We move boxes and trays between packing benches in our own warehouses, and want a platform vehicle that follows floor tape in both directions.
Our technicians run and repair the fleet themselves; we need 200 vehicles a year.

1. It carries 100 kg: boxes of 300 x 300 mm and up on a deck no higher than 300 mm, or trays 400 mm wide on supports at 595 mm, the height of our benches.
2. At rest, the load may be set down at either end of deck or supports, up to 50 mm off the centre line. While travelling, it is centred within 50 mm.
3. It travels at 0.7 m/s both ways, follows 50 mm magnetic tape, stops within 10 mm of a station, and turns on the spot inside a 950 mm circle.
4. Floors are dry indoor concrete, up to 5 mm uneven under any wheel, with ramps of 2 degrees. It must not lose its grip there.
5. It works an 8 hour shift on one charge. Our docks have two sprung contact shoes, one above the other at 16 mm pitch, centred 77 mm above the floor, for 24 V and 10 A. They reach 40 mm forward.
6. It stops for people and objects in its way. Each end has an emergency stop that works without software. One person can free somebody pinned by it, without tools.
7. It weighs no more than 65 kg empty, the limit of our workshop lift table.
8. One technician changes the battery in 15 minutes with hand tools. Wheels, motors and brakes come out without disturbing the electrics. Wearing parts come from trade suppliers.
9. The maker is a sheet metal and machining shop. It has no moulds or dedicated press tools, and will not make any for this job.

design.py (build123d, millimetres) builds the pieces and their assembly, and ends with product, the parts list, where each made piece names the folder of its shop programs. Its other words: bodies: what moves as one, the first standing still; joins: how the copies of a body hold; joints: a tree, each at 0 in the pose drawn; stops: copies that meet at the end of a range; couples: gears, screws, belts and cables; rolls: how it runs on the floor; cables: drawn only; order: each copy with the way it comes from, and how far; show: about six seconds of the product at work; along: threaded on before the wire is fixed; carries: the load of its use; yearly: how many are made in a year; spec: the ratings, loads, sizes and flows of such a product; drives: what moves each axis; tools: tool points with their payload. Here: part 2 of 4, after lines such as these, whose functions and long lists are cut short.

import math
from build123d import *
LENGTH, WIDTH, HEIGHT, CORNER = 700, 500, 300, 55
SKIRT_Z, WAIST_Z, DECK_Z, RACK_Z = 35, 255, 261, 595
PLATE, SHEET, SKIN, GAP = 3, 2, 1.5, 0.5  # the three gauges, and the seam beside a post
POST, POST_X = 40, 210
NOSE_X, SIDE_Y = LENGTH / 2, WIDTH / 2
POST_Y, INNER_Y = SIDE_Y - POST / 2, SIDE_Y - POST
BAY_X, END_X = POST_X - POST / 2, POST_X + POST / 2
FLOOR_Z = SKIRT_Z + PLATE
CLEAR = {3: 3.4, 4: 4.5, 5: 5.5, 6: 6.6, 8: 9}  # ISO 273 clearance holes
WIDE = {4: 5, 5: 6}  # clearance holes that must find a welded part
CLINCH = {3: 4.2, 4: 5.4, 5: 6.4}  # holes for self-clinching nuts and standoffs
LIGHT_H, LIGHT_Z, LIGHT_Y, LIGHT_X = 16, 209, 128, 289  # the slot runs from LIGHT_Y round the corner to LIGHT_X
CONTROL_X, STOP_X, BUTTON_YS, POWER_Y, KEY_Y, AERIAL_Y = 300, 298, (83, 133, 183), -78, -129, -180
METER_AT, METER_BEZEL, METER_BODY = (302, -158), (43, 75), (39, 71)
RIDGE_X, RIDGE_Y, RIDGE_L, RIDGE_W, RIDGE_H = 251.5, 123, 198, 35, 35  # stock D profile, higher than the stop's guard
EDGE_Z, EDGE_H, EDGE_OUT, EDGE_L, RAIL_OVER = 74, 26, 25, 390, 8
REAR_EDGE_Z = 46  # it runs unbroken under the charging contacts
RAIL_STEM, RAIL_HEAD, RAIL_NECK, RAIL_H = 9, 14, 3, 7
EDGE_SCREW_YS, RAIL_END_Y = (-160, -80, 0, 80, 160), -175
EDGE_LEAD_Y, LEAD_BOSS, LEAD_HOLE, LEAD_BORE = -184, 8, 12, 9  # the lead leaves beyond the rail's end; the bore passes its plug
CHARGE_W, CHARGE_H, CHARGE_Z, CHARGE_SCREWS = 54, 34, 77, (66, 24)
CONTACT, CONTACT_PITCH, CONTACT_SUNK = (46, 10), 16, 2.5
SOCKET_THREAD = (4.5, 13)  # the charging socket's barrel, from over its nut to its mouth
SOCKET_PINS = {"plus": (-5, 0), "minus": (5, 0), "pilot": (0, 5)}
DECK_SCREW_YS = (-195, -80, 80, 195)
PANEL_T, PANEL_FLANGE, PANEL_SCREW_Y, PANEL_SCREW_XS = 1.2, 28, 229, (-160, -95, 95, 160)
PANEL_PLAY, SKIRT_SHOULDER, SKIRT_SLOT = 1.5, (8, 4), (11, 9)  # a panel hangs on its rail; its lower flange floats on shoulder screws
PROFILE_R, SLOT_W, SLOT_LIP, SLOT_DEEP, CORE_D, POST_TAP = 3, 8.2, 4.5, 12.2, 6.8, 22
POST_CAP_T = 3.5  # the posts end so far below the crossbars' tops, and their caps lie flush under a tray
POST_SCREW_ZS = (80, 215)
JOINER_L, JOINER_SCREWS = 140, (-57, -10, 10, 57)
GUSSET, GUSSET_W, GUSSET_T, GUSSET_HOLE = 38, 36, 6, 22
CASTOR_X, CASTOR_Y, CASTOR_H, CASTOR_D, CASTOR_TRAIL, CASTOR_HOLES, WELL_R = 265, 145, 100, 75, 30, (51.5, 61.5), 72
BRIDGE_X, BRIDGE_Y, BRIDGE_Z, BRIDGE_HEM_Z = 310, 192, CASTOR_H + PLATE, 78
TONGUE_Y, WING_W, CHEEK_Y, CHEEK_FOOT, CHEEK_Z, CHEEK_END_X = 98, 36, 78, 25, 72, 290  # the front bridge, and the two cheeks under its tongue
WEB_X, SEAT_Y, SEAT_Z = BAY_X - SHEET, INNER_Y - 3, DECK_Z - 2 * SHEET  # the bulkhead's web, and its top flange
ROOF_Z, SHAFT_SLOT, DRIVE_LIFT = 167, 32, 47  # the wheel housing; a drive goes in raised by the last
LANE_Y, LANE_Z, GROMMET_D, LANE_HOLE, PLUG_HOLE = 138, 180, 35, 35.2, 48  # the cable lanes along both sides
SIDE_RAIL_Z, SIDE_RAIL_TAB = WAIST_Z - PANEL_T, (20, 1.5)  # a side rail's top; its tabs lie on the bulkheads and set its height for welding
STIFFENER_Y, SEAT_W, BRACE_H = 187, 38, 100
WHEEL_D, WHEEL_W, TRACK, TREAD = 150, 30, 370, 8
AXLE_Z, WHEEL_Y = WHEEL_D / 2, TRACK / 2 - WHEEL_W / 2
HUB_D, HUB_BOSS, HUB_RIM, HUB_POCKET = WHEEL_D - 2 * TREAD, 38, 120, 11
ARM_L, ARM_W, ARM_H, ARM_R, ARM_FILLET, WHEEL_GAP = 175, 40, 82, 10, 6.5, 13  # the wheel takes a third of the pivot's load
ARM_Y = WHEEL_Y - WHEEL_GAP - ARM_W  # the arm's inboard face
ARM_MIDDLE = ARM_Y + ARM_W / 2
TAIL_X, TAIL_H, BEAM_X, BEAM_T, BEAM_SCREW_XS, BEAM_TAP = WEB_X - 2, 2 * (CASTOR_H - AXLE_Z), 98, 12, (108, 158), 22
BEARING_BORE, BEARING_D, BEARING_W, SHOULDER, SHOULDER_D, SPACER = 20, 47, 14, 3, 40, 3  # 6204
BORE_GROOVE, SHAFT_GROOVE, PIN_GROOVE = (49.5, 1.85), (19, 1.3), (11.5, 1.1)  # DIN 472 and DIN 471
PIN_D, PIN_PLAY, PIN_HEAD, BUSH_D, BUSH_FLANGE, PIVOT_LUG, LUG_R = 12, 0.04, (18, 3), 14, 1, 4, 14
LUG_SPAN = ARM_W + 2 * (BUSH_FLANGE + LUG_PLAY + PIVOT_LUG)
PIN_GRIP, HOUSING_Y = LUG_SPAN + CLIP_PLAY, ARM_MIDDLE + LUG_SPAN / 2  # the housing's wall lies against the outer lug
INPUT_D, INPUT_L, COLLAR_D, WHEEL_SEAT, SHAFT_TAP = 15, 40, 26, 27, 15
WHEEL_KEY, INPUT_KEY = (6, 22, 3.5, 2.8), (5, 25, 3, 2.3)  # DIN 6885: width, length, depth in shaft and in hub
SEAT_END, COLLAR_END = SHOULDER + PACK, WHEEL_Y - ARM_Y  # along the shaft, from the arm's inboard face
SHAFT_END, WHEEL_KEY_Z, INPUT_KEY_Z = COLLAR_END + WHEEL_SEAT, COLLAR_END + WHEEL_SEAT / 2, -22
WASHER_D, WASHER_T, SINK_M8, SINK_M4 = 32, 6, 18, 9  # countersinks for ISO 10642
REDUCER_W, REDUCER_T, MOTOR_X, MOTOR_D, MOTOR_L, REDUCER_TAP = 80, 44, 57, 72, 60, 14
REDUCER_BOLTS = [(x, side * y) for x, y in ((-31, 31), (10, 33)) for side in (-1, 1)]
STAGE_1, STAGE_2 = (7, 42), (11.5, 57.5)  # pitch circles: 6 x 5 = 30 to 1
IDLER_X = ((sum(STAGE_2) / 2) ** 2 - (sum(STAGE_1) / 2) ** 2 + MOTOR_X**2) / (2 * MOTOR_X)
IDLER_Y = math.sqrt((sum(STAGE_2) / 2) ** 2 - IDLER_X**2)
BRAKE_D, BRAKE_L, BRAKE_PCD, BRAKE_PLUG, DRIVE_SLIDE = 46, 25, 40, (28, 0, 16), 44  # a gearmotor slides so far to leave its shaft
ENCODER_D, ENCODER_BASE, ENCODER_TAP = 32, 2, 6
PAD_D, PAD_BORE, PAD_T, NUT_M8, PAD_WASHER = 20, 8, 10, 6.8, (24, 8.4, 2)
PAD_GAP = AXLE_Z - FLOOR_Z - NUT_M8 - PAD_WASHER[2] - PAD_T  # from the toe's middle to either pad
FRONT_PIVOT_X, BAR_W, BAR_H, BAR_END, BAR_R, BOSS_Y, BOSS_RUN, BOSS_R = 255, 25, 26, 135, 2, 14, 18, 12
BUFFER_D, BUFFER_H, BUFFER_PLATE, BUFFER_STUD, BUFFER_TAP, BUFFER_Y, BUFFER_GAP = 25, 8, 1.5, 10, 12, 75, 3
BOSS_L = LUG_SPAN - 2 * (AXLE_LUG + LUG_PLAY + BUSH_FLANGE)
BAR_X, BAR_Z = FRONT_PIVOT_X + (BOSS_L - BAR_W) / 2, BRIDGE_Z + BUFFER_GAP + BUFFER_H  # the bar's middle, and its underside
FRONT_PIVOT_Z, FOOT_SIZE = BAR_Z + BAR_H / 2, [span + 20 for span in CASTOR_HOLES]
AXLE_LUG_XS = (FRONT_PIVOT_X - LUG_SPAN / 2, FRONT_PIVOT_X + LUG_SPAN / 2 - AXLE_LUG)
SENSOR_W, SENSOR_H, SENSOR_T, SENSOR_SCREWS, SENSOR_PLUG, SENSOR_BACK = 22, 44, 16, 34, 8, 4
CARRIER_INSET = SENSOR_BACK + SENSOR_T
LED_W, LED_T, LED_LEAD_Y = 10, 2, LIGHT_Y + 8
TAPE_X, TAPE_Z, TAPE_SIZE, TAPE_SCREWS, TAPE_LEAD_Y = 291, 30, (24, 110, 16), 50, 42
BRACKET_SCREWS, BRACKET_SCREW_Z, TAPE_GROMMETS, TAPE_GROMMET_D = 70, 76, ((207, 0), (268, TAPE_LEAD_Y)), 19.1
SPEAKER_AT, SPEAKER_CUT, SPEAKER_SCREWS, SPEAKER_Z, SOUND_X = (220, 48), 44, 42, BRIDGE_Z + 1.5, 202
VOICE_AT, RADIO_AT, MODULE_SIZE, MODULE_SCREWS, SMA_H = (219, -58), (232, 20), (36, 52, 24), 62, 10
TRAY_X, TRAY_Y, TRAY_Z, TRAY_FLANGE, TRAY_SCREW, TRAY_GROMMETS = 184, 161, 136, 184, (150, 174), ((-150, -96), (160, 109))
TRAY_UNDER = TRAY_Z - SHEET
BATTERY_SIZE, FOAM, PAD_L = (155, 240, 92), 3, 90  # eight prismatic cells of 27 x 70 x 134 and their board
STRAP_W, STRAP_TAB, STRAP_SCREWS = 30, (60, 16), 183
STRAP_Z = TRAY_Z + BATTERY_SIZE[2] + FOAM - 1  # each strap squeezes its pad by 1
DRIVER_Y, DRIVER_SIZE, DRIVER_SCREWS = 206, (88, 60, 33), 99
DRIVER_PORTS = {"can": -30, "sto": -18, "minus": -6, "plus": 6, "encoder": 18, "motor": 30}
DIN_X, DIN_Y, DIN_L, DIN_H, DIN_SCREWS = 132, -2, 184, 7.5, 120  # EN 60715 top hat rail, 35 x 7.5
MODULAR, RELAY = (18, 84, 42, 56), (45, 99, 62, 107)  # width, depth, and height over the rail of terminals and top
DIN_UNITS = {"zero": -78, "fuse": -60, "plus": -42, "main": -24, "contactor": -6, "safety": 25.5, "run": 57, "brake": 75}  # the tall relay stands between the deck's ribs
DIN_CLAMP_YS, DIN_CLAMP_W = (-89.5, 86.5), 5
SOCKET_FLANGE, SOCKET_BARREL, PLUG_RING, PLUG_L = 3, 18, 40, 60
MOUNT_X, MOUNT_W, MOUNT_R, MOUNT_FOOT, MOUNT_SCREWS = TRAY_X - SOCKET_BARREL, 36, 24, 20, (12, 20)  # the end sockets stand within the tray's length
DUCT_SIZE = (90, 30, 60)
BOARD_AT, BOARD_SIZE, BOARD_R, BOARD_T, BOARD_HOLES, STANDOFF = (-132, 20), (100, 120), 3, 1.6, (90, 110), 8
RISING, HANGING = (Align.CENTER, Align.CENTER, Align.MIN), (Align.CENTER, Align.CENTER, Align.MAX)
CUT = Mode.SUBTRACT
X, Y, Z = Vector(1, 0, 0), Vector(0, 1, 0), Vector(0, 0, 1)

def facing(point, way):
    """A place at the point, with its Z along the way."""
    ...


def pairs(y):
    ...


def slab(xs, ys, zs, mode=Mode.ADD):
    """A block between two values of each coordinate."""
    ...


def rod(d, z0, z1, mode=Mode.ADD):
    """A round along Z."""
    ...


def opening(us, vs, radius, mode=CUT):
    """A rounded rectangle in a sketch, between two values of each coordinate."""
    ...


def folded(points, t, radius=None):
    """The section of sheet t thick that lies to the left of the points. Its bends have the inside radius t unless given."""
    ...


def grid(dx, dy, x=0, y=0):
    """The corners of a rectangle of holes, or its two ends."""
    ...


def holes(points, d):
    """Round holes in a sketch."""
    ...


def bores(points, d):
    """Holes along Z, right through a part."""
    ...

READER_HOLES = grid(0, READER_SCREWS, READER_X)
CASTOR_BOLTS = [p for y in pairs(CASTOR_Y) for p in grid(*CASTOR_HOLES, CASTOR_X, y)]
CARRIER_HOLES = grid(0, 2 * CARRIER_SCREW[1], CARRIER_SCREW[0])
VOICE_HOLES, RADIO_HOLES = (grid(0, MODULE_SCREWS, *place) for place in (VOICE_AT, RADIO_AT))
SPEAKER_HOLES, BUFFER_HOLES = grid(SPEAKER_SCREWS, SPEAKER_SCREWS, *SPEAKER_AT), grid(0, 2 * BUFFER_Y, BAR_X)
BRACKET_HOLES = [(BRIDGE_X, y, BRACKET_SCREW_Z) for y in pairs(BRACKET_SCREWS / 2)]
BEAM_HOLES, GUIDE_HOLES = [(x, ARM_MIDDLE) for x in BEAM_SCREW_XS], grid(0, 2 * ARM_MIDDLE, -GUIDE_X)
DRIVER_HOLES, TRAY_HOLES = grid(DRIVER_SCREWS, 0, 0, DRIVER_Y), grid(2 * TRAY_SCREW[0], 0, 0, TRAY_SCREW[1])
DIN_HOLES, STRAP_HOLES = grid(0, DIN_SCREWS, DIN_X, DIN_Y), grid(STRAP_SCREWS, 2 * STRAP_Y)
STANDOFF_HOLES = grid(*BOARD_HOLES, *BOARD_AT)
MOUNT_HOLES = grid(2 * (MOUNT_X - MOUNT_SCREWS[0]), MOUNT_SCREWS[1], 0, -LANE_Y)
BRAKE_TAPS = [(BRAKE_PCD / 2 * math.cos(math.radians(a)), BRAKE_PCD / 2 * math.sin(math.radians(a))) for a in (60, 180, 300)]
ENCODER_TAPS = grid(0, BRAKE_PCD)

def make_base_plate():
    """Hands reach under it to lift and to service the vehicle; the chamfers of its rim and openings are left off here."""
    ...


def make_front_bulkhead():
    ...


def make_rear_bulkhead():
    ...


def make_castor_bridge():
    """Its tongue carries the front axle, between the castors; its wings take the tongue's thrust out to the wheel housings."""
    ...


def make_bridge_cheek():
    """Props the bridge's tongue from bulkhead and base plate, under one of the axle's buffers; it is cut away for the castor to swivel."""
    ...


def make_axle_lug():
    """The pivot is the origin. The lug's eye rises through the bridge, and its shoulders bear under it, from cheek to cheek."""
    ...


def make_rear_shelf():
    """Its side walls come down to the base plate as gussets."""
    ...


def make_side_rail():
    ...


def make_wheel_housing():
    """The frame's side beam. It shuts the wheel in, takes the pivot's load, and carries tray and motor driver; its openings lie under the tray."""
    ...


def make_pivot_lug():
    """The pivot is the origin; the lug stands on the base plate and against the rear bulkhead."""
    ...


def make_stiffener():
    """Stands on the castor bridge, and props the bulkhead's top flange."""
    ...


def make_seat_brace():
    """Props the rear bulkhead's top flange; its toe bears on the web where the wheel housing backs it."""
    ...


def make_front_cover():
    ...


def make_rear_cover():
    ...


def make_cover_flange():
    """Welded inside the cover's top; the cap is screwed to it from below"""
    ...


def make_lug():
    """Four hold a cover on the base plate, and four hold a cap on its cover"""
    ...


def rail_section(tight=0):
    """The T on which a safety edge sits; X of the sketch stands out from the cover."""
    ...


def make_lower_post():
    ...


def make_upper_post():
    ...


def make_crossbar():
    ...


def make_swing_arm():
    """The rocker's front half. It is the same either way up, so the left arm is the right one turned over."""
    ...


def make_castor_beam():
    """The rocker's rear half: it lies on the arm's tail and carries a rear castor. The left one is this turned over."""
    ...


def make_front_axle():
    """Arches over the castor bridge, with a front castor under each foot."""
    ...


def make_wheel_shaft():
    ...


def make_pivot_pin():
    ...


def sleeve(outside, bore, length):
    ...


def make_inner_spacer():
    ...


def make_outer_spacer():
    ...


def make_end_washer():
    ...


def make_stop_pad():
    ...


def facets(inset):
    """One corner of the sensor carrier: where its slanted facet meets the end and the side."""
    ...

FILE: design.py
def make_tape_bracket():
    """Non-magnetic, and slotted to set the sensor's height."""
    x, z = BRIDGE_X + SHEET, TAPE_Z + TAPE_SIZE[2]
    with BuildPart() as bracket:
        extrude(Plane.XZ * folded([(TAPE_X - TAPE_SIZE[0] / 2, z), (x, z), (x, BRACKET_SCREW_Z + 16)], SHEET), amount=TAPE_SIZE[1] / 2, both=True)
        bores(grid(0, TAPE_SCREWS, TAPE_X), CLEAR[4])
        bores([(TAPE_X, TAPE_LEAD_Y)], 10)
        with BuildSketch(Plane.YZ.offset(BRIDGE_X)):
            with Locations(*[p[1:] for p in BRACKET_HOLES]):
                SlotOverall(20, CLEAR[5], rotation=90)
        extrude(amount=SHEET, mode=CUT)
    return bracket.part


def make_tray():
    """Hangs between the wheel housings, and shuts the electrics off from the drives and the floor. It is wired on the bench, end sockets and all."""
    half = [(TRAY_Y, TRAY_UNDER), (TRAY_Y, ROOF_Z), (TRAY_FLANGE, ROOF_Z)]
    with BuildPart() as tray:
        extrude(Plane.YZ * folded([*[(-y, z) for y, z in half[::-1]], *half], SHEET), amount=TRAY_X, both=True)
        with BuildSketch(Plane.XY.offset(ROOF_Z)), PolarLocations(0, 2):  # room for the drivers
            opening(pairs(DRIVER_SCREWS / 2 + 10), (DRIVER_Y - DRIVER_SIZE[1] / 2 - 2, SIDE_Y), 5, Mode.ADD)
        extrude(amount=SHEET, mode=CUT)
        bores(grid(2 * TRAY_SCREW[0], 2 * TRAY_SCREW[1]), WIDE[5])
        bores(TRAY_GROMMETS, GROMMET_D)
        bores(DIN_HOLES + STRAP_HOLES + MOUNT_HOLES, CLINCH[4])
        bores(STANDOFF_HOLES, CLINCH[3])
    return tray.part


def make_socket_bracket():
    """Stands on the tray; an end socket's flange lies against it at X = 0."""
    height = LANE_Z - TRAY_Z
    with BuildPart() as bracket:
        extrude(Plane.XZ * folded([(-MOUNT_FOOT, 0), (SHEET, 0), (SHEET, height)], SHEET), amount=MOUNT_W / 2, both=True)
        with BuildSketch(Plane.YZ), Locations((0, height)):
            Circle(MOUNT_R)
        extrude(amount=SHEET)
        fillet(bracket.edges().filter_by(Axis.Z).group_by(Axis.X)[0], 3)
        bores([facing((0, 0, height), X)], LANE_HOLE)
        bores(grid(0, MOUNT_SCREWS[1], -MOUNT_SCREWS[0]), CLEAR[4])
    return bracket.part


def make_battery_strap():
    """Holds one end of the battery down, with its tab behind that end; with both straps off, nothing grips the battery."""
    x, top, foot, (width, drop) = BATTERY_SIZE[0] / 2 + GAP, STRAP_Z, STRAP_SCREWS / 2 + 9, STRAP_TAB
    y = STRAP_W / 2 + SHEET
    with BuildPart() as strap:
        extrude(Plane.XZ * folded([(-foot, TRAY_Z), (-x, TRAY_Z), (-x, top), (x, top), (x, TRAY_Z), (foot, TRAY_Z)], SHEET), amount=STRAP_W / 2, both=True)
        extrude(Plane.YZ * folded([(0, top), (y, top), (y, top - drop)], SHEET), amount=width / 2, both=True)
        bores(grid(STRAP_SCREWS, 0), CLEAR[4])
    return strap.part


def make_battery_pad():
    with BuildPart() as pad:
        with BuildSketch():
            RectangleRounded(PAD_L, STRAP_W - 2, 3)
        extrude(amount=FOAM)
    return pad.part


def make_controller_board():
    with BuildPart() as board:
        with BuildSketch():
            RectangleRounded(*BOARD_SIZE, BOARD_R)
            holes(grid(*BOARD_HOLES), 3.2)
        extrude(amount=BOARD_T)
    return board.part


# ======== Bought: gearmotor, brake and encoder
def make_reducer_case():
    """Its face against the arm is Z = 0."""
    with BuildPart() as case:
        with BuildSketch():
            opening((-REDUCER_W / 2, MOTOR_X + REDUCER_W / 2), pairs(REDUCER_W / 2), 9, Mode.ADD)
        extrude(amount=-REDUCER_T)
        rod(SHOULDER_D - 0.05, 0, 2)
        rod(32, -1, 2, CUT)
        rod(25.1, -REDUCER_T, 0, CUT)
        rod(STAGE_2[1] + 1, -24.2, -9.8, CUT)
        with Locations((IDLER_X, IDLER_Y)):
            rod(STAGE_1[1] + 1, -35.2, -9.8, CUT)
            rod(8.1, -41.2, -3.8, CUT)
        with Locations((MOTOR_X, 0)):
            rod(12, -REDUCER_T, -26, CUT)
            rod(50.05, -REDUCER_T, 2.2 - REDUCER_T, CUT)
        bores(REDUCER_BOLTS, CLEAR[6])
    return case.part


def make_reducer_output():
    with BuildPart() as output:
        rod(25, GAP - REDUCER_T, -1)
        rod(STAGE_2[1] - 0.2, -24, -10)  # teeth
        Hole(INPUT_D / 2)
        slab((0, INPUT_D / 2 + INPUT_KEY[3]), pairs(INPUT_KEY[0] / 2), (-REDUCER_T, 0), CUT)
    return output.part


def make_reducer_countershaft():
    with BuildPart() as shaft:
        rod(8, -41, -4)
        rod(STAGE_1[1] - 0.2, -35, -27)  # teeth
        rod(STAGE_2[0] - 0.2, -27, -10)
    return shaft.part


def make_motor_stator():
    """Its face against the reducer is Z = 0."""
    with BuildPart() as stator:
        rod(MOTOR_D, -MOTOR_L, 0)
        chamfer(stator.edges().group_by(Axis.Z)[0], 2)
        with BuildSketch():
            RectangleRounded(REDUCER_W, REDUCER_W, 9)
        extrude(amount=-8)
        rod(50, 0, 2)
        with GridLocations(64, 64, 2, 2):  # heads of the screws into the reducer
            rod(8.5, -13, -8)
        slab((0, MOTOR_D / 2 + 6), pairs(8), (-44, -26))  # socket for phases and Hall sensors
        rod(39, 10 - MOTOR_L, -10, CUT)
        Hole(10.1 / 2)
        with Locations(*BRAKE_TAPS):
            rod(3, -MOTOR_L, 9.5 - MOTOR_L, CUT)
    return stator.part


def make_motor_rotor():
    with BuildPart() as rotor:
        rod(38, 10.2 - MOTOR_L, -10.2)
        rod(10, 0.2 - MOTOR_L, 2)
        rod(STAGE_1[0] - 0.2, 2, 17)  # teeth
        rod(6, -MOTOR_L - BRAKE_L - 10, 0)
        slab((-3.8, 0), pairs(1), (-MOTOR_L - 8, -MOTOR_L - GAP))  # the brake's key
    return rotor.part


def make_brake_body():
    with BuildPart() as body:
        rod(BRAKE_D, 6.6, BRAKE_L)
        chamfer(body.edges().group_by(Axis.Z)[-1], GAP)
        slab((0, BRAKE_PLUG[0]), pairs(4), (BRAKE_PLUG[2] - 4, BRAKE_PLUG[2] + 4))  # socket
        with Locations(*BRAKE_TAPS):  # steel sleeves set the air gap, and bear the screws' whole preload
            rod(5, 0, 7)
            Hole(3.2 / 2)
        with Locations(*ENCODER_TAPS):
            rod(3, BRAKE_L - ENCODER_TAP, BRAKE_L, CUT)
        Hole(11.5 / 2)
    return body.part


def make_brake_plate():
    with BuildPart() as plate:
        rod(BRAKE_D - 1, 4, 6.5)
        bores(BRAKE_TAPS, 5.4)
        Hole(11.5 / 2)
    return plate.part


def make_brake_disc():
    with BuildPart() as disc:
        rod(33, 0, 4)
        rod(10.5, 0, 8)
        Hole(6 / 2)
        slab((-4, 0), pairs(1), (0, 8), CUT)
    return disc.part


def make_encoder_base():
    """Its two ears lie between the heads of the brake's screws."""
    with BuildPart() as base:
        with BuildSketch():
            Circle(ENCODER_D / 2)
            SlotOverall(BRAKE_D, 7, rotation=90)
            Circle(12 / 2, mode=CUT)
            holes(ENCODER_TAPS, 3.2)
        extrude(amount=ENCODER_BASE)
    return base.part


def make_encoder_housing():
    with BuildPart() as housing:
        rod(ENCODER_D, ENCODER_BASE, 14)
        slab((0, 21), pairs(5), (4, 12))  # socket
        rod(27, ENCODER_BASE, 12, CUT)
    return housing.part


def make_encoder_disc():
    with BuildPart() as disc:
        rod(11, 2, 9)
        rod(25, 8, 9)
        Hole(6 / 2)
    return disc.part


# ======== Bought: keyed drive wheel, 150 x 30 polyurethane on aluminium
def make_hub():
    with BuildPart() as hub:
        rod(HUB_D, 0, WHEEL_W)
        rod(BEARING_BORE, 0, WHEEL_W, CUT)
        chamfer(hub.edges().filter_by(GeomType.CIRCLE).group_by(SortBy.RADIUS)[0], GAP)
        with BuildSketch(Plane.XY, Plane.XY.offset(WHEEL_W - HUB_POCKET)):
            Circle(HUB_RIM / 2)
            Circle(HUB_BOSS / 2, mode=CUT)
        extrude(amount=HUB_POCKET, mode=CUT)
        slab((0, BEARING_BORE / 2 + WHEEL_KEY[3]), pairs(WHEEL_KEY[0] / 2), (0, WHEEL_W), CUT)
    return hub.part


def make_tyre():
    with BuildPart() as tyre:
        rod(WHEEL_D, 0, WHEEL_W)
        fillet(tyre.edges().filter_by(GeomType.CIRCLE), 4)
        rod(HUB_D, 0, WHEEL_W, CUT)
    return tyre.part


# ======== Bought: castor, 75 x 25 polyurethane, 100 high
CASTOR_AXLE = (CASTOR_TRAIL, 0, CASTOR_D / 2 - CASTOR_H)


def make_castor_plate():
    with BuildPart() as plate:
        with BuildSketch():
            RectangleRounded(67, 77, 6)
            holes(grid(*CASTOR_HOLES), 8.2)
        extrude(amount=-2.5)
        with Locations((0, 0, -2.5)):  # upper ball race
            Cone(23, 18, 4, align=HANGING)
        rod(10, -14.2, 0)  # king pin, riveted under the fork
        rod(14, -16.6, -14.2)
    return plate.part

def make_castor_fork():
    with BuildPart() as fork:
        extrude(Plane.YZ * folded([(18.5, -CASTOR_H), (18.5, -11.5), (-18.5, -11.5), (-18.5, -CASTOR_H)], 2.5, 3.75), amount=CASTOR_D, both=True)
        with BuildSketch(Plane.XZ) as side:
            Polygon((-25, -11.5), (-25, -20.5), (CASTOR_TRAIL - 5, CASTOR_AXLE[2] - 11), (CASTOR_TRAIL + 13, CASTOR_AXLE[2] - 11), (25, -11.5), align=None)
            fillet(side.vertices().group_by(Axis.Y)[0], 8)
        extrude(amount=CASTOR_D, both=True, mode=Mode.INTERSECT)
        with Locations((0, 0, -11.5)):  # lower ball race
            Cone(25, 23, 4.9, align=RISING)
        rod(10.2, -20, 0, CUT)
        with Locations(facing(CASTOR_AXLE, Y)):
            rod(8, -23.5, 23.5)
        with BuildSketch(Plane.XZ.offset(18.5), Plane.XZ.offset(-23.5)):  # the axle's head and nut
            with Locations(CASTOR_AXLE[::2]):
                RegularPolygon(6.5, 6, major_radius=False)
        extrude(amount=5)
    return fork.part


def make_castor_wheel():
    """Its tread is crowned, so that it swivels lightly under load."""
    with BuildPart() as wheel:
        with BuildSketch(Plane.XZ) as tread:
            Circle(CASTOR_D / 2)
            Rectangle(CASTOR_D, 25, align=(Align.MIN, Align.CENTER), mode=Mode.INTERSECT)
            fillet(tread.vertices().filter_by(lambda corner: corner.X > 1 and abs(corner.Y) > 1), 3)
        revolve(axis=Axis.Z)
        rod(50, 5, 12.5, CUT)
        rod(50, -12.5, -5, CUT)
        rod(18.4, -15.8, 15.8)
        Hole(8.2 / 2)
    return wheel.part


# ======== Bought: rubber buffer with a stud
def make_buffer_stud():
    """Its plate bears on Z = 0."""
    with BuildPart() as stud:
        rod(BUFFER_D, 0, BUFFER_PLATE)
        shank(6, BUFFER_STUD)
    return stud.part


def make_buffer():
    with BuildPart() as buffer:
        rod(BUFFER_D, BUFFER_PLATE, BUFFER_H)
    return buffer.part


# ======== Bought: controls and fittings on the skin
TAB_PITCH, TAB_ROWS = 5.5, (0, 6)  # a row for each changeover contact


def make_button_body():
    with BuildPart() as body:
        rod(25, 0, 2.2)
        chamfer(body.edges().group_by(Axis.Z)[-1], 0.8)
        rod(22, -16, 0)
        rod(20, -30, 0)
        with Locations(*[(0, y) for y in TAB_ROWS]), GridLocations(TAB_PITCH, 0, 3, 1):
            slab(pairs(0.25), pairs(1.4), (-37, -30))  # solder tabs
        rod(17.2, -3.4, 2.2, CUT)
    return body.part


def make_button_head():
    with BuildPart() as head:
        rod(17, -0.3, 2.5)
        fillet(head.edges().group_by(Axis.Z)[-1], 0.25)
    return head.part


def make_key_barrel():
    """Its key is taken out while the vehicle runs."""
    with BuildPart() as barrel:
        rod(17, -3.2, 3.5)
        chamfer(barrel.edges().group_by(Axis.Z)[-1], GAP)
        slab(pairs(4), pairs(1), (-2, 3.5), CUT)
    return barrel.part


def hex_nut(flats, bore, height, z=0):
    with BuildPart() as nut:
        with BuildSketch(Plane.XY.offset(z)):
            RegularPolygon(flats / 2, 6, major_radius=False)
            Circle(bore / 2, mode=CUT)
        extrude(amount=height)
    return nut.part


def make_stop_body():
    with BuildPart() as body:
        rod(20, 0, 5)
        fillet(body.edges().group_by(Axis.Z)[-1], 1.2)
        rod(16, -9.5, 0)
        rod(13.4, 0, 5, CUT)
    return body.part


def make_stop_head():
    with BuildPart() as head:
        rod(30, 19, 27)
        fillet(head.edges().group_by(Axis.Z)[-1], 3.5)
        fillet(head.edges().group_by(Axis.Z)[0], 1.5)
        rod(20, 9, 19)
        rod(13.1, 4, 9)
    return head.part


def make_stop_nut():
    with BuildPart() as nut:
        rod(20, -SHEET - 4, -SHEET)
        Hole(16 / 2)
        with PolarLocations(10, 12):
            Hole(1)
    return nut.part


def make_stop_contacts():
    with BuildPart() as contacts:
        slab(pairs(10), pairs(10), (-15.5, -9.5))
        with GridLocations(8.8, 0, 2, 1):
            slab(pairs(4.25), pairs(8.9), (-28, -15.5))
        with GridLocations(8.8, 13.3, 2, 2):
            slab(pairs(1.4), pairs(0.25), (-34, -28))  # solder tabs
    return contacts.part


GUARD_D, GUARD_FLATS, GUARD_H, GUARD_NOTCH_Z, GUARD_WALL, GUARD_FLOOR = 64, 58, 31, 15, 5, 1.5


def make_stop_guard():
    """A cup with three notches for the fingers; its long wall stands toward the deck."""
    with BuildPart() as guard:
        for inset, z, mode in ((0, 0, Mode.ADD), (GUARD_WALL, GUARD_FLOOR, CUT)):
            with BuildSketch(Plane.XY.offset(z)):
                Circle(GUARD_D / 2 - inset)
                Rectangle(GUARD_D, GUARD_FLATS - 2 * inset, mode=Mode.INTERSECT)
            extrude(amount=GUARD_H - z, mode=mode)
        fillet(guard.edges().group_by(Axis.Z)[-1], 1.5)
        for plane, both in ((Plane.XZ, True), (Plane.YZ, False)):
            with BuildSketch(plane) as notch:
                Polygon((-10.5, GUARD_NOTCH_Z), (10.5, GUARD_NOTCH_Z), (13, GUARD_H + 1), (-13, GUARD_H + 1), align=None)
                fillet(notch.vertices().group_by(Axis.Y)[0], 2)
            extrude(amount=GUARD_D, both=both, mode=CUT)
        Hole(16.2 / 2)
    return guard.part


def make_meter_case():
    with BuildPart() as case:
        with BuildSketch():
            RectangleRounded(*METER_BEZEL, 2)
        extrude(amount=2.5)
        chamfer(case.edges().group_by(Axis.Z)[-1], 0.8)
        slab(pairs(METER_BODY[0] / 2), pairs(METER_BODY[1] / 2), (-22, 0))
        slab(pairs(6), pairs(METER_BODY[1] / 2 + 0.8), (-SHEET - 3, -SHEET))  # snap catches
        slab(pairs(16), pairs(31), (1, 2.5), CUT)
    return case.part


def make_meter_window():
    with BuildPart() as window:
        slab(pairs(16), pairs(31), (1, 2.2))
    return window.part


def make_charge_socket():
    with BuildPart() as socket:
        rod(20, -8.5, SOCKET_THREAD[1])
        chamfer(socket.edges().group_by(Axis.Z)[-1], 0.4)
        rod(24, -2.5, 0)
        rod(17, 1, SOCKET_THREAD[1], CUT)
        with Locations(*SOCKET_PINS.values()):
            rod(2.5, -13.5, 11)
    return socket.part


def make_socket_cap():
    """Screws on the charging socket, and keeps fingers and swarf off its pins."""
    with BuildPart() as cap:
        rod(24, SOCKET_THREAD[0], SOCKET_THREAD[1] + 2)
        fillet(cap.edges().group_by(Axis.Z)[-1], 1.5)
        with PolarLocations(12.3, 16):  # flutes
            Hole(1)
        rod(20, *SOCKET_THREAD, CUT)
    return cap.part


def make_aerial():
    with BuildPart() as aerial:
        rod(28, 0, 12)
        fillet(aerial.edges().group_by(Axis.Z)[-1], 6)
        rod(12, -12, 0)
    return aerial.part


def make_charge_block():
    """Its flange lies against the inside of the cover, at Z = 0."""
    with BuildPart() as block:
        with BuildSketch():
            RectangleRounded(CHARGE_SCREWS[0] + 10, CHARGE_H + 6, 3)
            holes(grid(*CHARGE_SCREWS), 4)
        extrude(amount=-15)
        with BuildSketch():
            RectangleRounded(CHARGE_W, CHARGE_H, 2)
        extrude(amount=SKIN + 1)
        with BuildSketch(Plane.XY.offset(SKIN + 1)):
            with GridLocations(0, CONTACT_PITCH, 1, 2):
                RectangleRounded(*CONTACT, 2)
        extrude(amount=-CONTACT_SUNK, mode=CUT)
    return block.part


def make_charge_contact():
    with BuildPart() as contact:
        with BuildSketch():
            RectangleRounded(*CONTACT, 2)
        extrude(amount=CONTACT_SUNK + 1.5)
    return contact.part


def make_safety_edge():
    with BuildPart() as edge:
        with BuildSketch(Plane.XZ) as section:
            half = [(0, EDGE_H / 2), (RAIL_H + 2, EDGE_H / 2), (RAIL_H + 4, EDGE_H / 2 - 1.2), (RAIL_H + 7, EDGE_H / 2 - 0.4), (EDGE_OUT, EDGE_H / 2 - 1.5)]
            Polygon(*[(u, -v) for u, v in half], *half[::-1], align=None)
            fillet(section.vertices().group_by(Axis.X)[-1], 6)
        extrude(amount=EDGE_L / 2, both=True)
        extrude(Plane.XZ * rail_section(0.3), amount=EDGE_L / 2, both=True, mode=CUT)
        with Locations(facing((RAIL_H, EDGE_LEAD_Y, 0), X)):  # the lead's moulded root
            rod(LEAD_BOSS, -2, 0)
    return edge.part


def make_gusset():
    g, t = GUSSET, GUSSET_T
    with BuildPart() as gusset:
        with BuildSketch(Plane.YZ):
            Polygon((0, 0), (0, -g), (t, -g), (t, 8 - g), (g - 8, -t), (g, -t), (g, 0), align=None)
        extrude(amount=GUSSET_W / 2, both=True)
        slab(pairs(GUSSET_W / 2 - 3), (t, g), (-g, -t), CUT)
        bores([(0, GUSSET_HOLE, 0), facing((0, 0, -GUSSET_HOLE), Y)], CLEAR[8])
    return gusset.part


def make_post_cap():
    with BuildPart() as cap:
        with BuildSketch():
            RectangleRounded(POST, POST, PROFILE_R)
        extrude(amount=POST_CAP_T)
        chamfer(cap.edges().group_by(Axis.Z)[-1], 1.5)
        rod(CORE_D + 0.09, -10, 0)  # its barbs are left off
    return cap.part


def slot_piece(start, length, thick, rib):
    """The section that nuts and joining bars share; their shoulders lie on Z = 0."""
    half = [(3.9, rib), (3.9, 0), (6.75, 0), (6.75, -4), (10.75 - thick, -thick)]
    with BuildPart() as piece:
        with BuildSketch(Plane.YZ.offset(start)):
            Polygon(*half[::-1], *[(-u, v) for u, v in half], align=None)
        extrude(amount=length)
    return piece.part


def make_slot_nut():
    with BuildPart() as nut:
        add(slot_piece(-8, 22, 6.4, 1.2))
        with Locations((11.65, 0, 1.75 - (SLOT_DEEP - SLOT_LIP))):
            Sphere(1.75)  # the sprung ball
        Hole(8 / 2)
    return nut.part


def make_joining_bar():
    with BuildPart() as bar:
        add(slot_piece(-JOINER_L / 2, JOINER_L, 5, 2.8))
        bores([(x, 0) for x in JOINER_SCREWS], 6)
    return bar.part


# ======== Bought: sensors and electrics
def make_obstacle_sensor():
    """Its back lies on Z = 0; emitter and receiver stand one over the other."""
    with BuildPart() as sensor:
        with BuildSketch():
            RectangleRounded(SENSOR_W, SENSOR_H, 3)
        extrude(amount=SENSOR_T)
        with GridLocations(0, 15, 1, 2):
            rod(11, SENSOR_T - 1.5, SENSOR_T, CUT)
        with GridLocations(0, SENSOR_SCREWS, 1, 2):
            rod(3, 0, 8, CUT)
        rod(10, -SENSOR_PLUG, 0)
    return sensor.part


def make_light_strip():
    x, y = NOSE_X - CARRIER_INSET + LED_T, SIDE_Y - CARRIER_INSET + LED_T
    with BuildPart() as strip:
        extrude(folded([(x, LIGHT_Y), *facets(CARRIER_INSET - LED_T), (LIGHT_X, y)], LED_T, 2 * SKIN), amount=LED_W / 2, both=True)
    return strip.part


def make_tape_sensor():
    with BuildPart() as sensor:
        Box(*TAPE_SIZE, align=RISING)
        fillet(sensor.edges().filter_by(Axis.Z), 3)
        with GridLocations(0, TAPE_SCREWS, 1, 2):
            rod(4, TAPE_SIZE[2] - 8, TAPE_SIZE[2], CUT)
        with Locations((0, TAPE_LEAD_Y)):
            rod(8, 0, TAPE_SIZE[2] + 5)
    return sensor.part


def eared_case(size, screws, ear_z=0):
    """A case with two ears along Y."""
    with BuildPart() as case:
        Box(*size, align=RISING)
        fillet(case.edges().filter_by(Axis.Z), 3)
        with BuildSketch(Plane.XY.offset(ear_z)):
            RectangleRounded(size[0] - 8, screws + 10, 4)
            holes(grid(0, screws), CLEAR[4])
        extrude(amount=3)
    return case.part


def make_radio_module():
    with BuildPart() as radio:
        add(eared_case(MODULE_SIZE, MODULE_SCREWS))
        with Locations((0, -12, MODULE_SIZE[2])):
            rod(6.35, 0, SMA_H)  # SMA socket for the aerial's lead
    return radio.part


def make_motor_driver():
    length, width, height = DRIVER_SIZE
    with BuildPart() as driver:
        Box(length, width, height, align=RISING)
        with BuildSketch():
            RectangleRounded(DRIVER_SCREWS + 10, width, 3)
            holes(grid(DRIVER_SCREWS, 0), CLEAR[4])
        extrude(amount=3)
        with GridLocations(8, 0, 10, 1):  # cooling fins
            slab(pairs(2.5), (-8, width), (height - 9, height), CUT)
        with Locations(*[(x, 8 - width / 2) for x in DRIVER_PORTS.values()]):
            slab(pairs(3.3), pairs(4), (height - 1, height), CUT)  # keyed sockets
    return driver.part


def make_din_rail():
    with BuildPart() as rail:
        extrude(Plane.YZ * folded([(-17.5, -1), (-13.5, -1), (-13.5, -DIN_H), (13.5, -DIN_H), (13.5, -1), (17.5, -1)], 1, 0.6), amount=DIN_L / 2, both=True)
        bores(grid(DIN_SCREWS, 0), CLEAR[4])
    return rail.part


def din_unit(width, depth, shoulder, height):
    """A case that snaps on the rail, whose top is Z = 0; wires enter its shoulders from above."""
    with BuildPart() as unit:
        slab(pairs(width / 2 - 0.1), pairs(depth / 2), (-4, shoulder))
        slab(pairs(width / 2 - 0.1), pairs(depth / 2 - 20), (shoulder, height))
        slab(pairs(width), pairs(17.5), (-1, 0), CUT)
        slab(pairs(width), pairs(16.9), (-4, -1), CUT)
        with Locations(*[(0, y) for inset in (5, 15) for y in pairs(depth // 2 - inset)]), GridLocations(8, 0, width // 9, 1):
            rod(5, shoulder - 1, shoulder, CUT)
    return unit.part


def make_rail_clamp():
    with BuildPart() as clamp:
        slab(pairs(DIN_CLAMP_W / 2), pairs(24), (-4, 28))
        slab(pairs(DIN_CLAMP_W), pairs(17.5), (-1, 0), CUT)
        slab(pairs(DIN_CLAMP_W), pairs(16.9), (-4, -1), CUT)
    return clamp.part


def make_end_socket():
    """Its flange lies against its bracket, at Z = 0."""
    with BuildPart() as socket:
        rod(44, -SOCKET_FLANGE, 0)
        rod(GROMMET_D, 0, SOCKET_BARREL)
        rod(30.2, 6, SOCKET_BARREL, CUT)
        slab((-1.5, 1.5), (13.5, 16), (6, SOCKET_BARREL))  # key
    return socket.part


def make_end_plug():
    with BuildPart() as end_plug:
        rod(40, SOCKET_BARREL - 9, PLUG_RING)
        rod(GROMMET_D, 0, SOCKET_BARREL, CUT)
        rod(30, 7, PLUG_L)
        chamfer(end_plug.edges().group_by(Axis.Z)[0], GAP)
        slab((-1.7, 1.7), (13.3, 16), (0, SOCKET_BARREL), CUT)
    return end_plug.part


def make_battery():
    length, _, height = BATTERY_SIZE
    with BuildPart() as battery:
        Box(*BATTERY_SIZE, align=RISING)
        fillet(battery.edges().filter_by(Axis.Z), 5)
        slab((0, length / 2 + 7), (-80, -58), (height - 24, height - 8))  # keyed power plug
        slab((-length / 2 - 7, 0), (-75, -57), (height - 20, height - 10))  # keyed plug for data and the on line
        with BuildSketch(Plane.XZ):  # handle
            opening(pairs(60), (height - 20, height + 26), 14, Mode.ADD)
            opening(pairs(55), (height - 20, height + 22), 10)
        extrude(amount=11, both=True)
    return battery.part


def make_cable_duct():
    length, width, height = DUCT_SIZE
    with BuildPart() as duct:
        Box(*DUCT_SIZE, align=RISING)
        slab(pairs(length), pairs(width / 2 - 1.5), (1.5, height - 1.5), CUT)
        with GridLocations(12, 0, 7, 1):
            slab(pairs(2), pairs(width), (8, height - 5), CUT)
    return duct.part


def make_speaker():
    """Its flange's back lies on Z = 0, and it sounds toward +Z."""
    with BuildPart() as speaker:
        with BuildSketch():
            RectangleRounded(52, 52, 5)
            holes(grid(SPEAKER_SCREWS, SPEAKER_SCREWS), CLEAR[3])
        extrude(amount=1.5)
        Cone(21, 23.4, 18, align=HANGING)
        rod(40, -32, -18)
        with Locations((0, 0, 1.5)):
            Cone(8, 22, 14, align=HANGING, mode=CUT)
    return speaker.part


def grommet(ways):
    with BuildPart() as ring:
        rod(42, -2.2, 0)
        rod(42, SHEET, SHEET + 2.2)
        fillet(ring.edges().filter_by(GeomType.CIRCLE), 0.8)
        rod(GROMMET_D, 0, SHEET)
        for d, x, y in ways:
            bores([(x, y)], d + 0.2)
    return ring.part


def snap_bush(t):
    """Passes the tape sensor's plug through sheet t thick; its head lies on Z = 0."""
    with BuildPart() as bush:
        rod(21.4, 0, 1.6)
        rod(TAPE_GROMMET_D - 0.1, -8.7, 0)
        with Locations((0, 0, -t - 0.2)):
            Cone(TAPE_GROMMET_D / 2 - 0.1, TAPE_GROMMET_D / 2 + 0.5, 4, align=HANGING)
        Hole(15.9 / 2)
        with PolarLocations(0, 4, 0, 180):  # slits between its fingers
            slab(pairs(11), pairs(0.6), (-8.7, 0), CUT)
    return bush.part


def make_lead_grommet():
    """Its flange lies against the inside of the cover, at Z = 0."""
    with BuildPart() as sleeve:
        rod(LEAD_HOLE + 3, -1.2, 0)
        rod(LEAD_HOLE + 0.5, 0, SKIN)
        Hole(LEAD_BORE / 2)
    return sleeve.part


# ======== Bought: bearings and fasteners
def make_bush():
    """Sold oversize, and drawn as it sits in its H7 bore."""
    with BuildPart() as bush:
        rod(BUSH_D, BUSH_FLANGE - 12, 0)
        chamfer(bush.edges().group_by(Axis.Z)[0], 0.3)
        rod(20, 0, BUSH_FLANGE)
        Hole(PIN_D / 2)
    return bush.part


def parallel_key(width, length, *_):
    with BuildPart() as key:
        with BuildSketch():
            SlotOverall(length, width)
        extrude(amount=width)
        chamfer(key.edges().group_by(Axis.Z)[0] + key.edges().group_by(Axis.Z)[-1], 0.3)
    return key.part


def shaft_circlip(groove, t, back, lug, gap):
    r = groove / 2
    with BuildPart() as ring:
        with BuildSketch():
            with Locations((0, 0.2 * back)):
                Circle(r + 0.8 * back)
            opening(pairs(gap / 2 + lug), (-r - lug, -0.6 * r), 0.4, Mode.ADD)
            Circle(r + lug, mode=Mode.INTERSECT)
            Circle(r, mode=CUT)
            Rectangle(gap, 2 * r, align=(Align.CENTER, Align.MAX), mode=CUT)
            holes(grid(gap + lug, 0, 0, -r - 0.3 * lug), lug / 2)
        extrude(amount=t)
    return ring.part


def make_bore_circlip():
    r = BORE_GROOVE[0] / 2
    with BuildPart() as ring:
        with BuildSketch():
            Circle(r)
            with Locations((0, -0.9)):
                Circle(r - 3.5, mode=CUT)
            opening(pairs(9), (-r, 6.4 - r), 1, Mode.ADD)
            Circle(r, mode=Mode.INTERSECT)
            Rectangle(7.3, 2 * r, align=(Align.CENTER, Align.MAX), mode=CUT)
            holes(grid(12.4, 0, 0, 4 - r), 2.5)
        extrude(amount=1.75)
    return ring.part


KEY_FLATS = {3: 2.5, 4: 3, 5: 4, 6: 5, 8: 6}


def shank(d, length):
    rod(d, -length, 0)
    chamfer(edges().group_by(Axis.Z)[0], min(0.12 * d, 0.6))


def hex_socket(flats, top, depth):
    with BuildSketch(Plane.XY.offset(top), mode=Mode.PRIVATE) as socket:
        RegularPolygon(flats / 2, 6, major_radius=False)
    extrude(socket.sketch, amount=-depth, mode=CUT)


def cap_screw(d, length):
    """ISO 4762"""
    with BuildPart() as screw:
        rod({3: 5.5, 4: 7, 5: 8.5, 6: 10, 8: 13}[d], 0, d)
        chamfer(screw.edges().group_by(Axis.Z)[-1], 0.09 * d)
        shank(d, length)
        hex_socket(KEY_FLATS[d], d, 0.55 * d)
    return screw.part


def button_screw(d, length):
    """ISO 7380"""
    r, h = {3: 5.7, 4: 7.6, 5: 9.5, 8: 14}[d] / 2, 0.55 * d
    with BuildPart() as screw:
        with BuildSketch(Plane.XZ):
            with BuildLine():
                Polyline((0.42 * r, h), (0, h), (0, 0), (r, 0), (r, 0.15 * h))
                RadiusArc((r, 0.15 * h), (0.42 * r, h), -r)
            make_face()
        revolve(axis=Axis.Z)
        shank(d, length)
        hex_socket({3: 2, 4: 2.5, 5: 3, 8: 5}[d], h, 0.6 * h)
    return screw.part


def sunk_screw(d, length):
    """ISO 10642"""
    with BuildPart() as screw:
        Cone(d / 2, 1.12 * d, 0.62 * d, align=HANGING)
        shank(d, length)
        hex_socket({4: 2.5, 8: 5}[d], 0, 0.44 * d)
    return screw.part


def set_screw(d, length):
    """ISO 4026"""
    with BuildPart() as screw:
        shank(d, length)
        hex_socket(d / 2, 0, 0.6 * d)
    return screw.part


def hex_screw(d, length):
    """ISO 4017"""
    flats, height = {5: (8, 3.5), 8: (13, 5.3)}[d]
    with BuildPart() as screw:
        with BuildSketch():
            RegularPolygon(flats / 2, 6, major_radius=False)
        extrude(amount=height)
        shank(d, length)
    return screw.part


def make_skirt_screw():
    """Its shoulder seats on Z = 0."""
    d, length = SKIRT_SHOULDER
    with BuildPart() as screw:
        with BuildSketch(Plane.XY.offset(length + 1)):
            RegularPolygon(8 / 2, 6, major_radius=False)
        extrude(amount=3.5)
        rod(14, length, length + 1)
        rod(d, 0, length)
        shank(5, 6)
    return screw.part


def make_lock_nut():
    with BuildPart() as nut:
        add(hex_nut(13, 8, NUT_M8))
        with Locations((0, 0, NUT_M8)):
            Cone(6.1, 5.2, 2.4, align=RISING)
        Hole(8 / 2)
    return nut.part


def clinch_nut(d):
    with BuildPart() as nut:
        rod({4: 7.9, 5: 8.7}[d], 0, 2)
        rod(CLINCH[d], -0.9, 0)
        Hole(d / 2)
    return nut.part


# ======== Places
FRONT, REAR = Rot(0, 0, 180), Location()  # the left side is turned like the front, the right like the rear
HALVES = (FRONT, REAR)
FLIPS = (Rot(180, 0, 0), Location())  # but the left rocker is the right one turned over, so both pivots lie behind the axle
ARMS = [Pos(0, 0, AXLE_Z) * flip * Pos(0, ARM_Y) * Rot(-90, 0, 0) for flip in FLIPS]
AXLE = ARMS[1]  # the right arm's inboard face
BEAMS = [Pos(0, 0, CASTOR_H + BEAM_T / 2) * flip * Pos(0, 0, -CASTOR_H - BEAM_T / 2) for flip in FLIPS]
MOTOR = AXLE * Pos(MOTOR_X, 0, -REDUCER_T)
BRAKE = MOTOR * Pos(0, 0, -MOTOR_L) * Rot(180, 0, 0)
ENCODER = BRAKE * Pos(0, 0, BRAKE_L)
PIVOTS = [*(arm * Pos(ARM_L, 0, ARM_W / 2) for arm in ARMS), FRONT * facing((FRONT_PIVOT_X, 0, FRONT_PIVOT_Z), X)]  # the middle of each bore
PINS = [pivot * Pos(0, 0, LUG_SPAN / 2) * Rot(180, 0, 0) for pivot in PIVOTS]
STOP = Pos(STOP_X, 0, HEIGHT + GUARD_FLOOR)
CASTORS = [Pos(x, y, CASTOR_H) for x, y in grid(2 * CASTOR_X, 2 * CASTOR_Y)]
POSTS = grid(2 * POST_X, 2 * POST_Y)
CHARGE_BLOCK = Plane.YZ.offset(NOSE_X - SKIN).location * Pos(0, CHARGE_Z)
EDGES = [half * Pos(NOSE_X, 0, z) for half, z in zip(HALVES, (EDGE_Z, REAR_EDGE_Z))]
CORNERS = [Pos(0, 0, LIGHT_Z) * Rot(turn, 0, 0) for turn in (180, 0)]
RIDGES = [Pos(RIDGE_X, y, HEIGHT) for y in pairs(RIDGE_Y)]
GUSSETS = [Pos(POST_X, 0, RACK_Z - POST) * Rot(0, 0, turn) * Pos(0, -INNER_Y) for turn in (0, 180)]
BUTTONS = [Pos(CONTROL_X, y, HEIGHT) for y in BUTTON_YS]
POWER, KEY = Pos(CONTROL_X, POWER_Y, HEIGHT), Pos(CONTROL_X, KEY_Y, HEIGHT)


def both(*places):
    """The places at the front or left, then at the rear or right."""
    return [half * place for half in HALVES for place in places]


def at_ends(front, rear):
    """Places at the front, and others at the rear."""
    return [*(FRONT * place for place in front), *rear]


def on(z, points, way=Z):
    """Places at the height z, with their Z along the way."""
    return [facing((p[0], p[1], z), way) for p in points]


def under(places, drop):
    return [place * Pos(0, 0, -drop) * Rot(180, 0, 0) for place in places]


def in_slot(point, way, along=Z):
    """The place of a nut in the slot whose mouth is at the point."""
    return Plane(origin=Vector(point) - way * SLOT_LIP, x_dir=along, z_dir=way).location


JOINERS = [in_slot(p, way) for s in (-1, 1) for p, way in (((POST_X, s * SIDE_Y, WAIST_Z), Y * s), ((END_X, s * POST_Y, WAIST_Z), X))]
POST_BOLTS = [(y, z) for y in pairs(POST_Y) for z in POST_SCREW_ZS]
EDGE_BOLTS = [edge * facing((0, y, 0), X) for edge in EDGES for y in EDGE_SCREW_YS]
DECK_BOLTS = [(POST_X, y) for y in DECK_SCREW_YS]
SIDE_BOLTS = [(x, PANEL_SCREW_Y) for x in PANEL_SCREW_XS]
GUIDES = on(AXLE_Z, GUIDE_HOLES)
PADS = [guide * Rot(turn, 0, 0) * Pos(0, 0, PAD_GAP) for guide in GUIDES for turn in (180, 0)]  # under and over each toe
BUFFERS = [FRONT * place for place in on(BAR_Z, BUFFER_HOLES, -Z)]
DIN_Z = TRAY_Z + DIN_H
ON_RAIL = {name: Pos(DIN_X, y, DIN_Z) * Rot(0, 0, 90) for name, y in DIN_UNITS.items()}
RIGHT_LANE = [facing((s * WEB_X, LANE_Y, LANE_Z), X * s) for s in (-1, 1)]
GROMMETS = [Pos(*point, TRAY_UNDER) * half for point, half in zip(TRAY_GROMMETS, HALVES)]
MOUNTS = [Pos(0, -LANE_Y, TRAY_Z) * half * Pos(MOUNT_X, 0) for half in HALVES]
END_SOCKETS = [mount * Plane(origin=(0, 0, LANE_Z - TRAY_Z), x_dir=Z, z_dir=X).location for mount in MOUNTS]


def copies(piece, places):
    return [place * piece for place in places]


if __name__ == "__main__":
    m4x8, m4x10, m5x8, m3x6 = button_screw(4, 8), button_screw(4, 10), button_screw(5, 8), button_screw(3, 6)
    clinch_m4, clinch_m5, lock_nut, slot_nut, lug = clinch_nut(4), clinch_nut(5), make_lock_nut(), make_slot_nut(), make_lug()
    modular, button_body, button_nut = din_unit(*MODULAR), make_button_body(), hex_nut(25, 22, 3, -SHEET - 3)
    here, bearings = Location(), [AXLE * Pos(0, 0, z) for z in (SHOULDER, SEAT_END - BEARING_W)]
    assembly = Compound(children=[
        here * make_base_plate(),  # Base plate-1
        FRONT * make_front_bulkhead(),  # Front bulkhead-1
        REAR * make_rear_bulkhead(),  # Rear bulkhead-1
        FRONT * make_castor_bridge(),  # Castor bridge-1
        *copies(make_bridge_cheek(), [FRONT * Pos(0, y + PLATE / 2) * Rot(90, 0, 0) for y in pairs(CHEEK_Y + PLATE / 2)]),  # Bridge cheek

        *copies(make_axle_lug(), [FRONT * Plane.YZ.offset(x).location * Pos(0, FRONT_PIVOT_Z) for x in AXLE_LUG_XS]),  # Axle lug
        REAR * make_rear_shelf(),  # Rear shelf-1
        *copies(make_side_rail(), HALVES),  # Side rail
        *copies(make_wheel_housing(), HALVES),  # Wheel housing
        *copies(make_pivot_lug(), [Pos(ARM_L, y + dy, AXLE_Z) * Rot(90, 0, 0) for y in pairs(ARM_MIDDLE) for dy in (PIVOT_LUG - LUG_SPAN / 2, LUG_SPAN / 2)]),  # Pivot lug
        *copies(make_stiffener(), [FRONT * Pos(BAY_X, y + SHEET / 2, BRIDGE_Z) * Rot(90, 0, 0) for y in pairs(STIFFENER_Y)]),  # Stiffener
        *copies(make_seat_brace(), [Pos(BAY_X, y + SHEET / 2, SEAT_Z - SHEET) * Rot(90, 0, 0) for y in pairs(STIFFENER_Y)]),  # Seat brace
        *copies(clinch_m4, both(*on(SEAT_Z - SHEET, DECK_BOLTS, -Z))),  # Deck nut
        *copies(clinch_m5, both(*on(SIDE_RAIL_Z - SHEET, SIDE_BOLTS, -Z))),  # Rail nut
        *copies(clinch_m5, both(*on(ROOF_Z - SKIN, TRAY_HOLES, -Z))),  # Housing nut
        *copies(clinch_m4, both(*on(ROOF_Z - SKIN, DRIVER_HOLES, -Z))),  # Driver nut
        *copies(clinch_m5, both(*on(FLOOR_Z, SIDE_BOLTS))),  # Panel nut
        *copies(clinch_m4, on(SKIRT_Z, READER_HOLES, -Z)),  # Reader nut
        *copies(clinch_m4, at_ends(on(BRIDGE_Z - PLATE, VOICE_HOLES, -Z), on(BRIDGE_Z - SHEET, RADIO_HOLES, -Z))),  # Module nut
        *copies(clinch_m5, at_ends(*[on(BRIDGE_Z - t, CARRIER_HOLES, -Z) for t in (PLATE, SHEET)])),  # Carrier nut
        *copies(clinch_m5, at_ends(*[under([facing(p, X) for p in BRACKET_HOLES], t) for t in (PLATE, SHEET)])),  # Bracket nut
        *copies(grommet([(28, 0, 0)]), RIGHT_LANE),  # Bulkhead grommet
        FRONT * Pos(*TAPE_GROMMETS[0], BRIDGE_Z) * snap_bush(PLATE),  # Bridge grommet-1
        REAR * Pos(*TAPE_GROMMETS[1], BRIDGE_Z) * snap_bush(SHEET),  # Shelf grommet-1
        *copies(make_castor_plate(), CASTORS),  # Castor plate
        *copies(make_castor_fork(), CASTORS),  # Castor fork
        *copies(make_castor_wheel(), [place * facing(CASTOR_AXLE, Y) for place in CASTORS]),  # Castor wheel
        *copies(button_screw(8, 16), both(*on(CASTOR_H - 2.5, CASTOR_BOLTS, -Z))),  # Castor screw
        FRONT * make_front_axle(),  # Front axle-1
        *copies(make_buffer_stud(), BUFFERS),  # Buffer stud
        *copies(make_buffer(), BUFFERS),  # Buffer
        *copies(make_swing_arm(), ARMS),  # Swing arm
        *copies(make_castor_beam(), BEAMS),  # Castor beam
        *copies(cap_screw(8, 30), on(CASTOR_H + BEAM_T, [(x, y) for y in pairs(ARM_MIDDLE) for x in BEAM_SCREW_XS])),  # Beam screw
        *copies(make_bush(), [pivot * Rot(turn, 0, 0) * Pos(0, 0, w / 2) for pivot, w in zip(PIVOTS, (ARM_W, ARM_W, BOSS_L)) for turn in (180, 0)]),  # Pivot bush
        *copies(make_pivot_pin(), PINS),  # Pivot pin
        *copies(shaft_circlip(PIN_GROOVE[0], 1, 1.8, 3.3, 3.3), [pin * Pos(0, 0, PIN_GRIP) for pin in PINS]),  # Pin circlip
        *copies(make_wheel_shaft(), both(AXLE)),  # Wheel shaft
        *copies(sleeve(28.6, BEARING_BORE, BEARING_W), both(*bearings)),  # Bearing inner ring
        *copies(sleeve(BEARING_D, 28.7, BEARING_W), both(*bearings)),  # Bearing outer ring
        *copies(make_inner_spacer(), both(AXLE * Pos(0, 0, SHOULDER + BEARING_W))),  # Inner spacer
        *copies(make_outer_spacer(), both(AXLE * Pos(0, 0, SHOULDER + BEARING_W))),  # Outer spacer
        *copies(shaft_circlip(SHAFT_GROOVE[0], 1.2, 2.6, 4, 3.6), both(AXLE * Pos(0, 0, SHOULDER - 1.2))),  # Shaft circlip
        *copies(make_bore_circlip(), both(AXLE * Pos(0, 0, SEAT_END))),  # Bore circlip
        *copies(parallel_key(*INPUT_KEY), both(AXLE * Pos(INPUT_D / 2 - INPUT_KEY[2], 0, INPUT_KEY_Z) * Rot(0, 90, 0))),  # Reducer key
        *copies(parallel_key(*WHEEL_KEY), both(AXLE * Pos(BEARING_BORE / 2 - WHEEL_KEY[2], 0, WHEEL_KEY_Z) * Rot(0, 90, 0))),  # Wheel key
        *copies(make_hub(), both(AXLE * Pos(0, 0, COLLAR_END))),  # Hub
        *copies(make_tyre(), both(AXLE * Pos(0, 0, COLLAR_END))),  # Tyre
        *copies(make_end_washer(), both(AXLE * Pos(0, 0, COLLAR_END + WHEEL_W))),  # End washer
        *copies(sunk_screw(8, 20), both(AXLE * Pos(0, 0, COLLAR_END + WHEEL_W + WASHER_T))),  # Wheel screw
        *copies(make_reducer_case(), both(AXLE)),  # Reducer case
        *copies(make_reducer_output(), both(AXLE)),  # Reducer output
        *copies(make_reducer_countershaft(), both(AXLE * Pos(IDLER_X, IDLER_Y))),  # Reducer countershaft
        *copies(cap_screw(6, 55), both(*under([AXLE * Pos(p) for p in REDUCER_BOLTS], REDUCER_T))),  # Reducer screw
        *copies(make_motor_stator(), both(MOTOR)),  # Motor stator
        *copies(make_motor_rotor(), both(MOTOR)),  # Motor rotor
        *copies(make_brake_body(), both(BRAKE)),  # Brake body
        *copies(make_brake_plate(), both(BRAKE)),  # Brake plate
        *copies(make_brake_disc(), both(BRAKE)),  # Brake disc
        *copies(cap_screw(3, 30), both(*[ENCODER * Pos(p) for p in BRAKE_TAPS])),  # Brake screw
        *copies(make_encoder_base(), both(ENCODER)),  # Encoder base
        *copies(make_encoder_housing(), both(ENCODER)),  # Encoder housing
        *copies(make_encoder_disc(), both(ENCODER)),  # Encoder disc
        *copies(cap_screw(3, 6), both(*[ENCODER * Pos(*p, ENCODER_BASE) for p in ENCODER_TAPS])),  # Encoder screw
        *copies(hex_screw(8, 80), on(SKIRT_Z, GUIDE_HOLES, -Z)),  # Guide bolt
        *copies(hex_nut(13, 8, NUT_M8), on(FLOOR_Z, GUIDE_HOLES)),  # Guide nut
        *copies(make_stop_pad(), PADS),  # Stop pad
        *copies(sleeve(*PAD_WASHER), [pad * Pos(0, 0, PAD_T) for pad in PADS]),  # Pad washer
        *copies(lock_nut, [guide * Pos(0, 0, PAD_GAP + PAD_T + PAD_WASHER[2]) for guide in GUIDES]),  # Pad nut
        *copies(make_lower_post(), on(FLOOR_Z, POSTS)),  # Lower post
        *copies(make_upper_post(), on(WAIST_Z, POSTS)),  # Upper post
        *copies(make_crossbar(), both(Pos(POST_X, INNER_Y, RACK_Z - POST / 2) * Rot(90, 0, 0))),  # Crossbar
        *copies(button_screw(8, 20), on(SKIRT_Z, POSTS, -Z)),  # Post foot screw
        *copies(slot_nut, both(*[in_slot((BAY_X, y, z), -X) for y, z in POST_BOLTS])),  # Post nut
        *copies(button_screw(8, 12), both(*[facing((WEB_X, y, z), -X) for y, z in POST_BOLTS])),  # Post screw
        *copies(make_joining_bar(), both(*JOINERS)),  # Joining bar
        *copies(set_screw(6, 10), both(*[bar * Pos(x, 0, 10 + SLOT_LIP - SLOT_DEEP) for bar in JOINERS for x in JOINER_SCREWS])),  # Joining screw
        *copies(make_gusset(), both(*GUSSETS)),  # Gusset
        *copies(slot_nut, both(*[g * in_slot((0, GUSSET_HOLE, 0), -Z, Y) for g in GUSSETS])),  # Crossbar nut
        *copies(slot_nut, both(*[g * in_slot((0, 0, -GUSSET_HOLE), Y) for g in GUSSETS])),  # Gusset nut
        *copies(cap_screw(8, 16), both(*[g * facing((0, GUSSET_HOLE, -GUSSET_T), -Z) for g in GUSSETS])),  # Crossbar screw
        *copies(cap_screw(8, 16), both(*[g * facing((0, GUSSET_T, -GUSSET_HOLE), Y) for g in GUSSETS])),  # Gusset screw
        *copies(make_post_cap(), on(RACK_Z - POST_CAP_T, POSTS)),  # Post cap
        FRONT * make_front_cover(),  # Front cover-1
        REAR * make_rear_cover(),  # Rear cover-1
        *copies(make_cover_flange(), HALVES),  # Cover flange
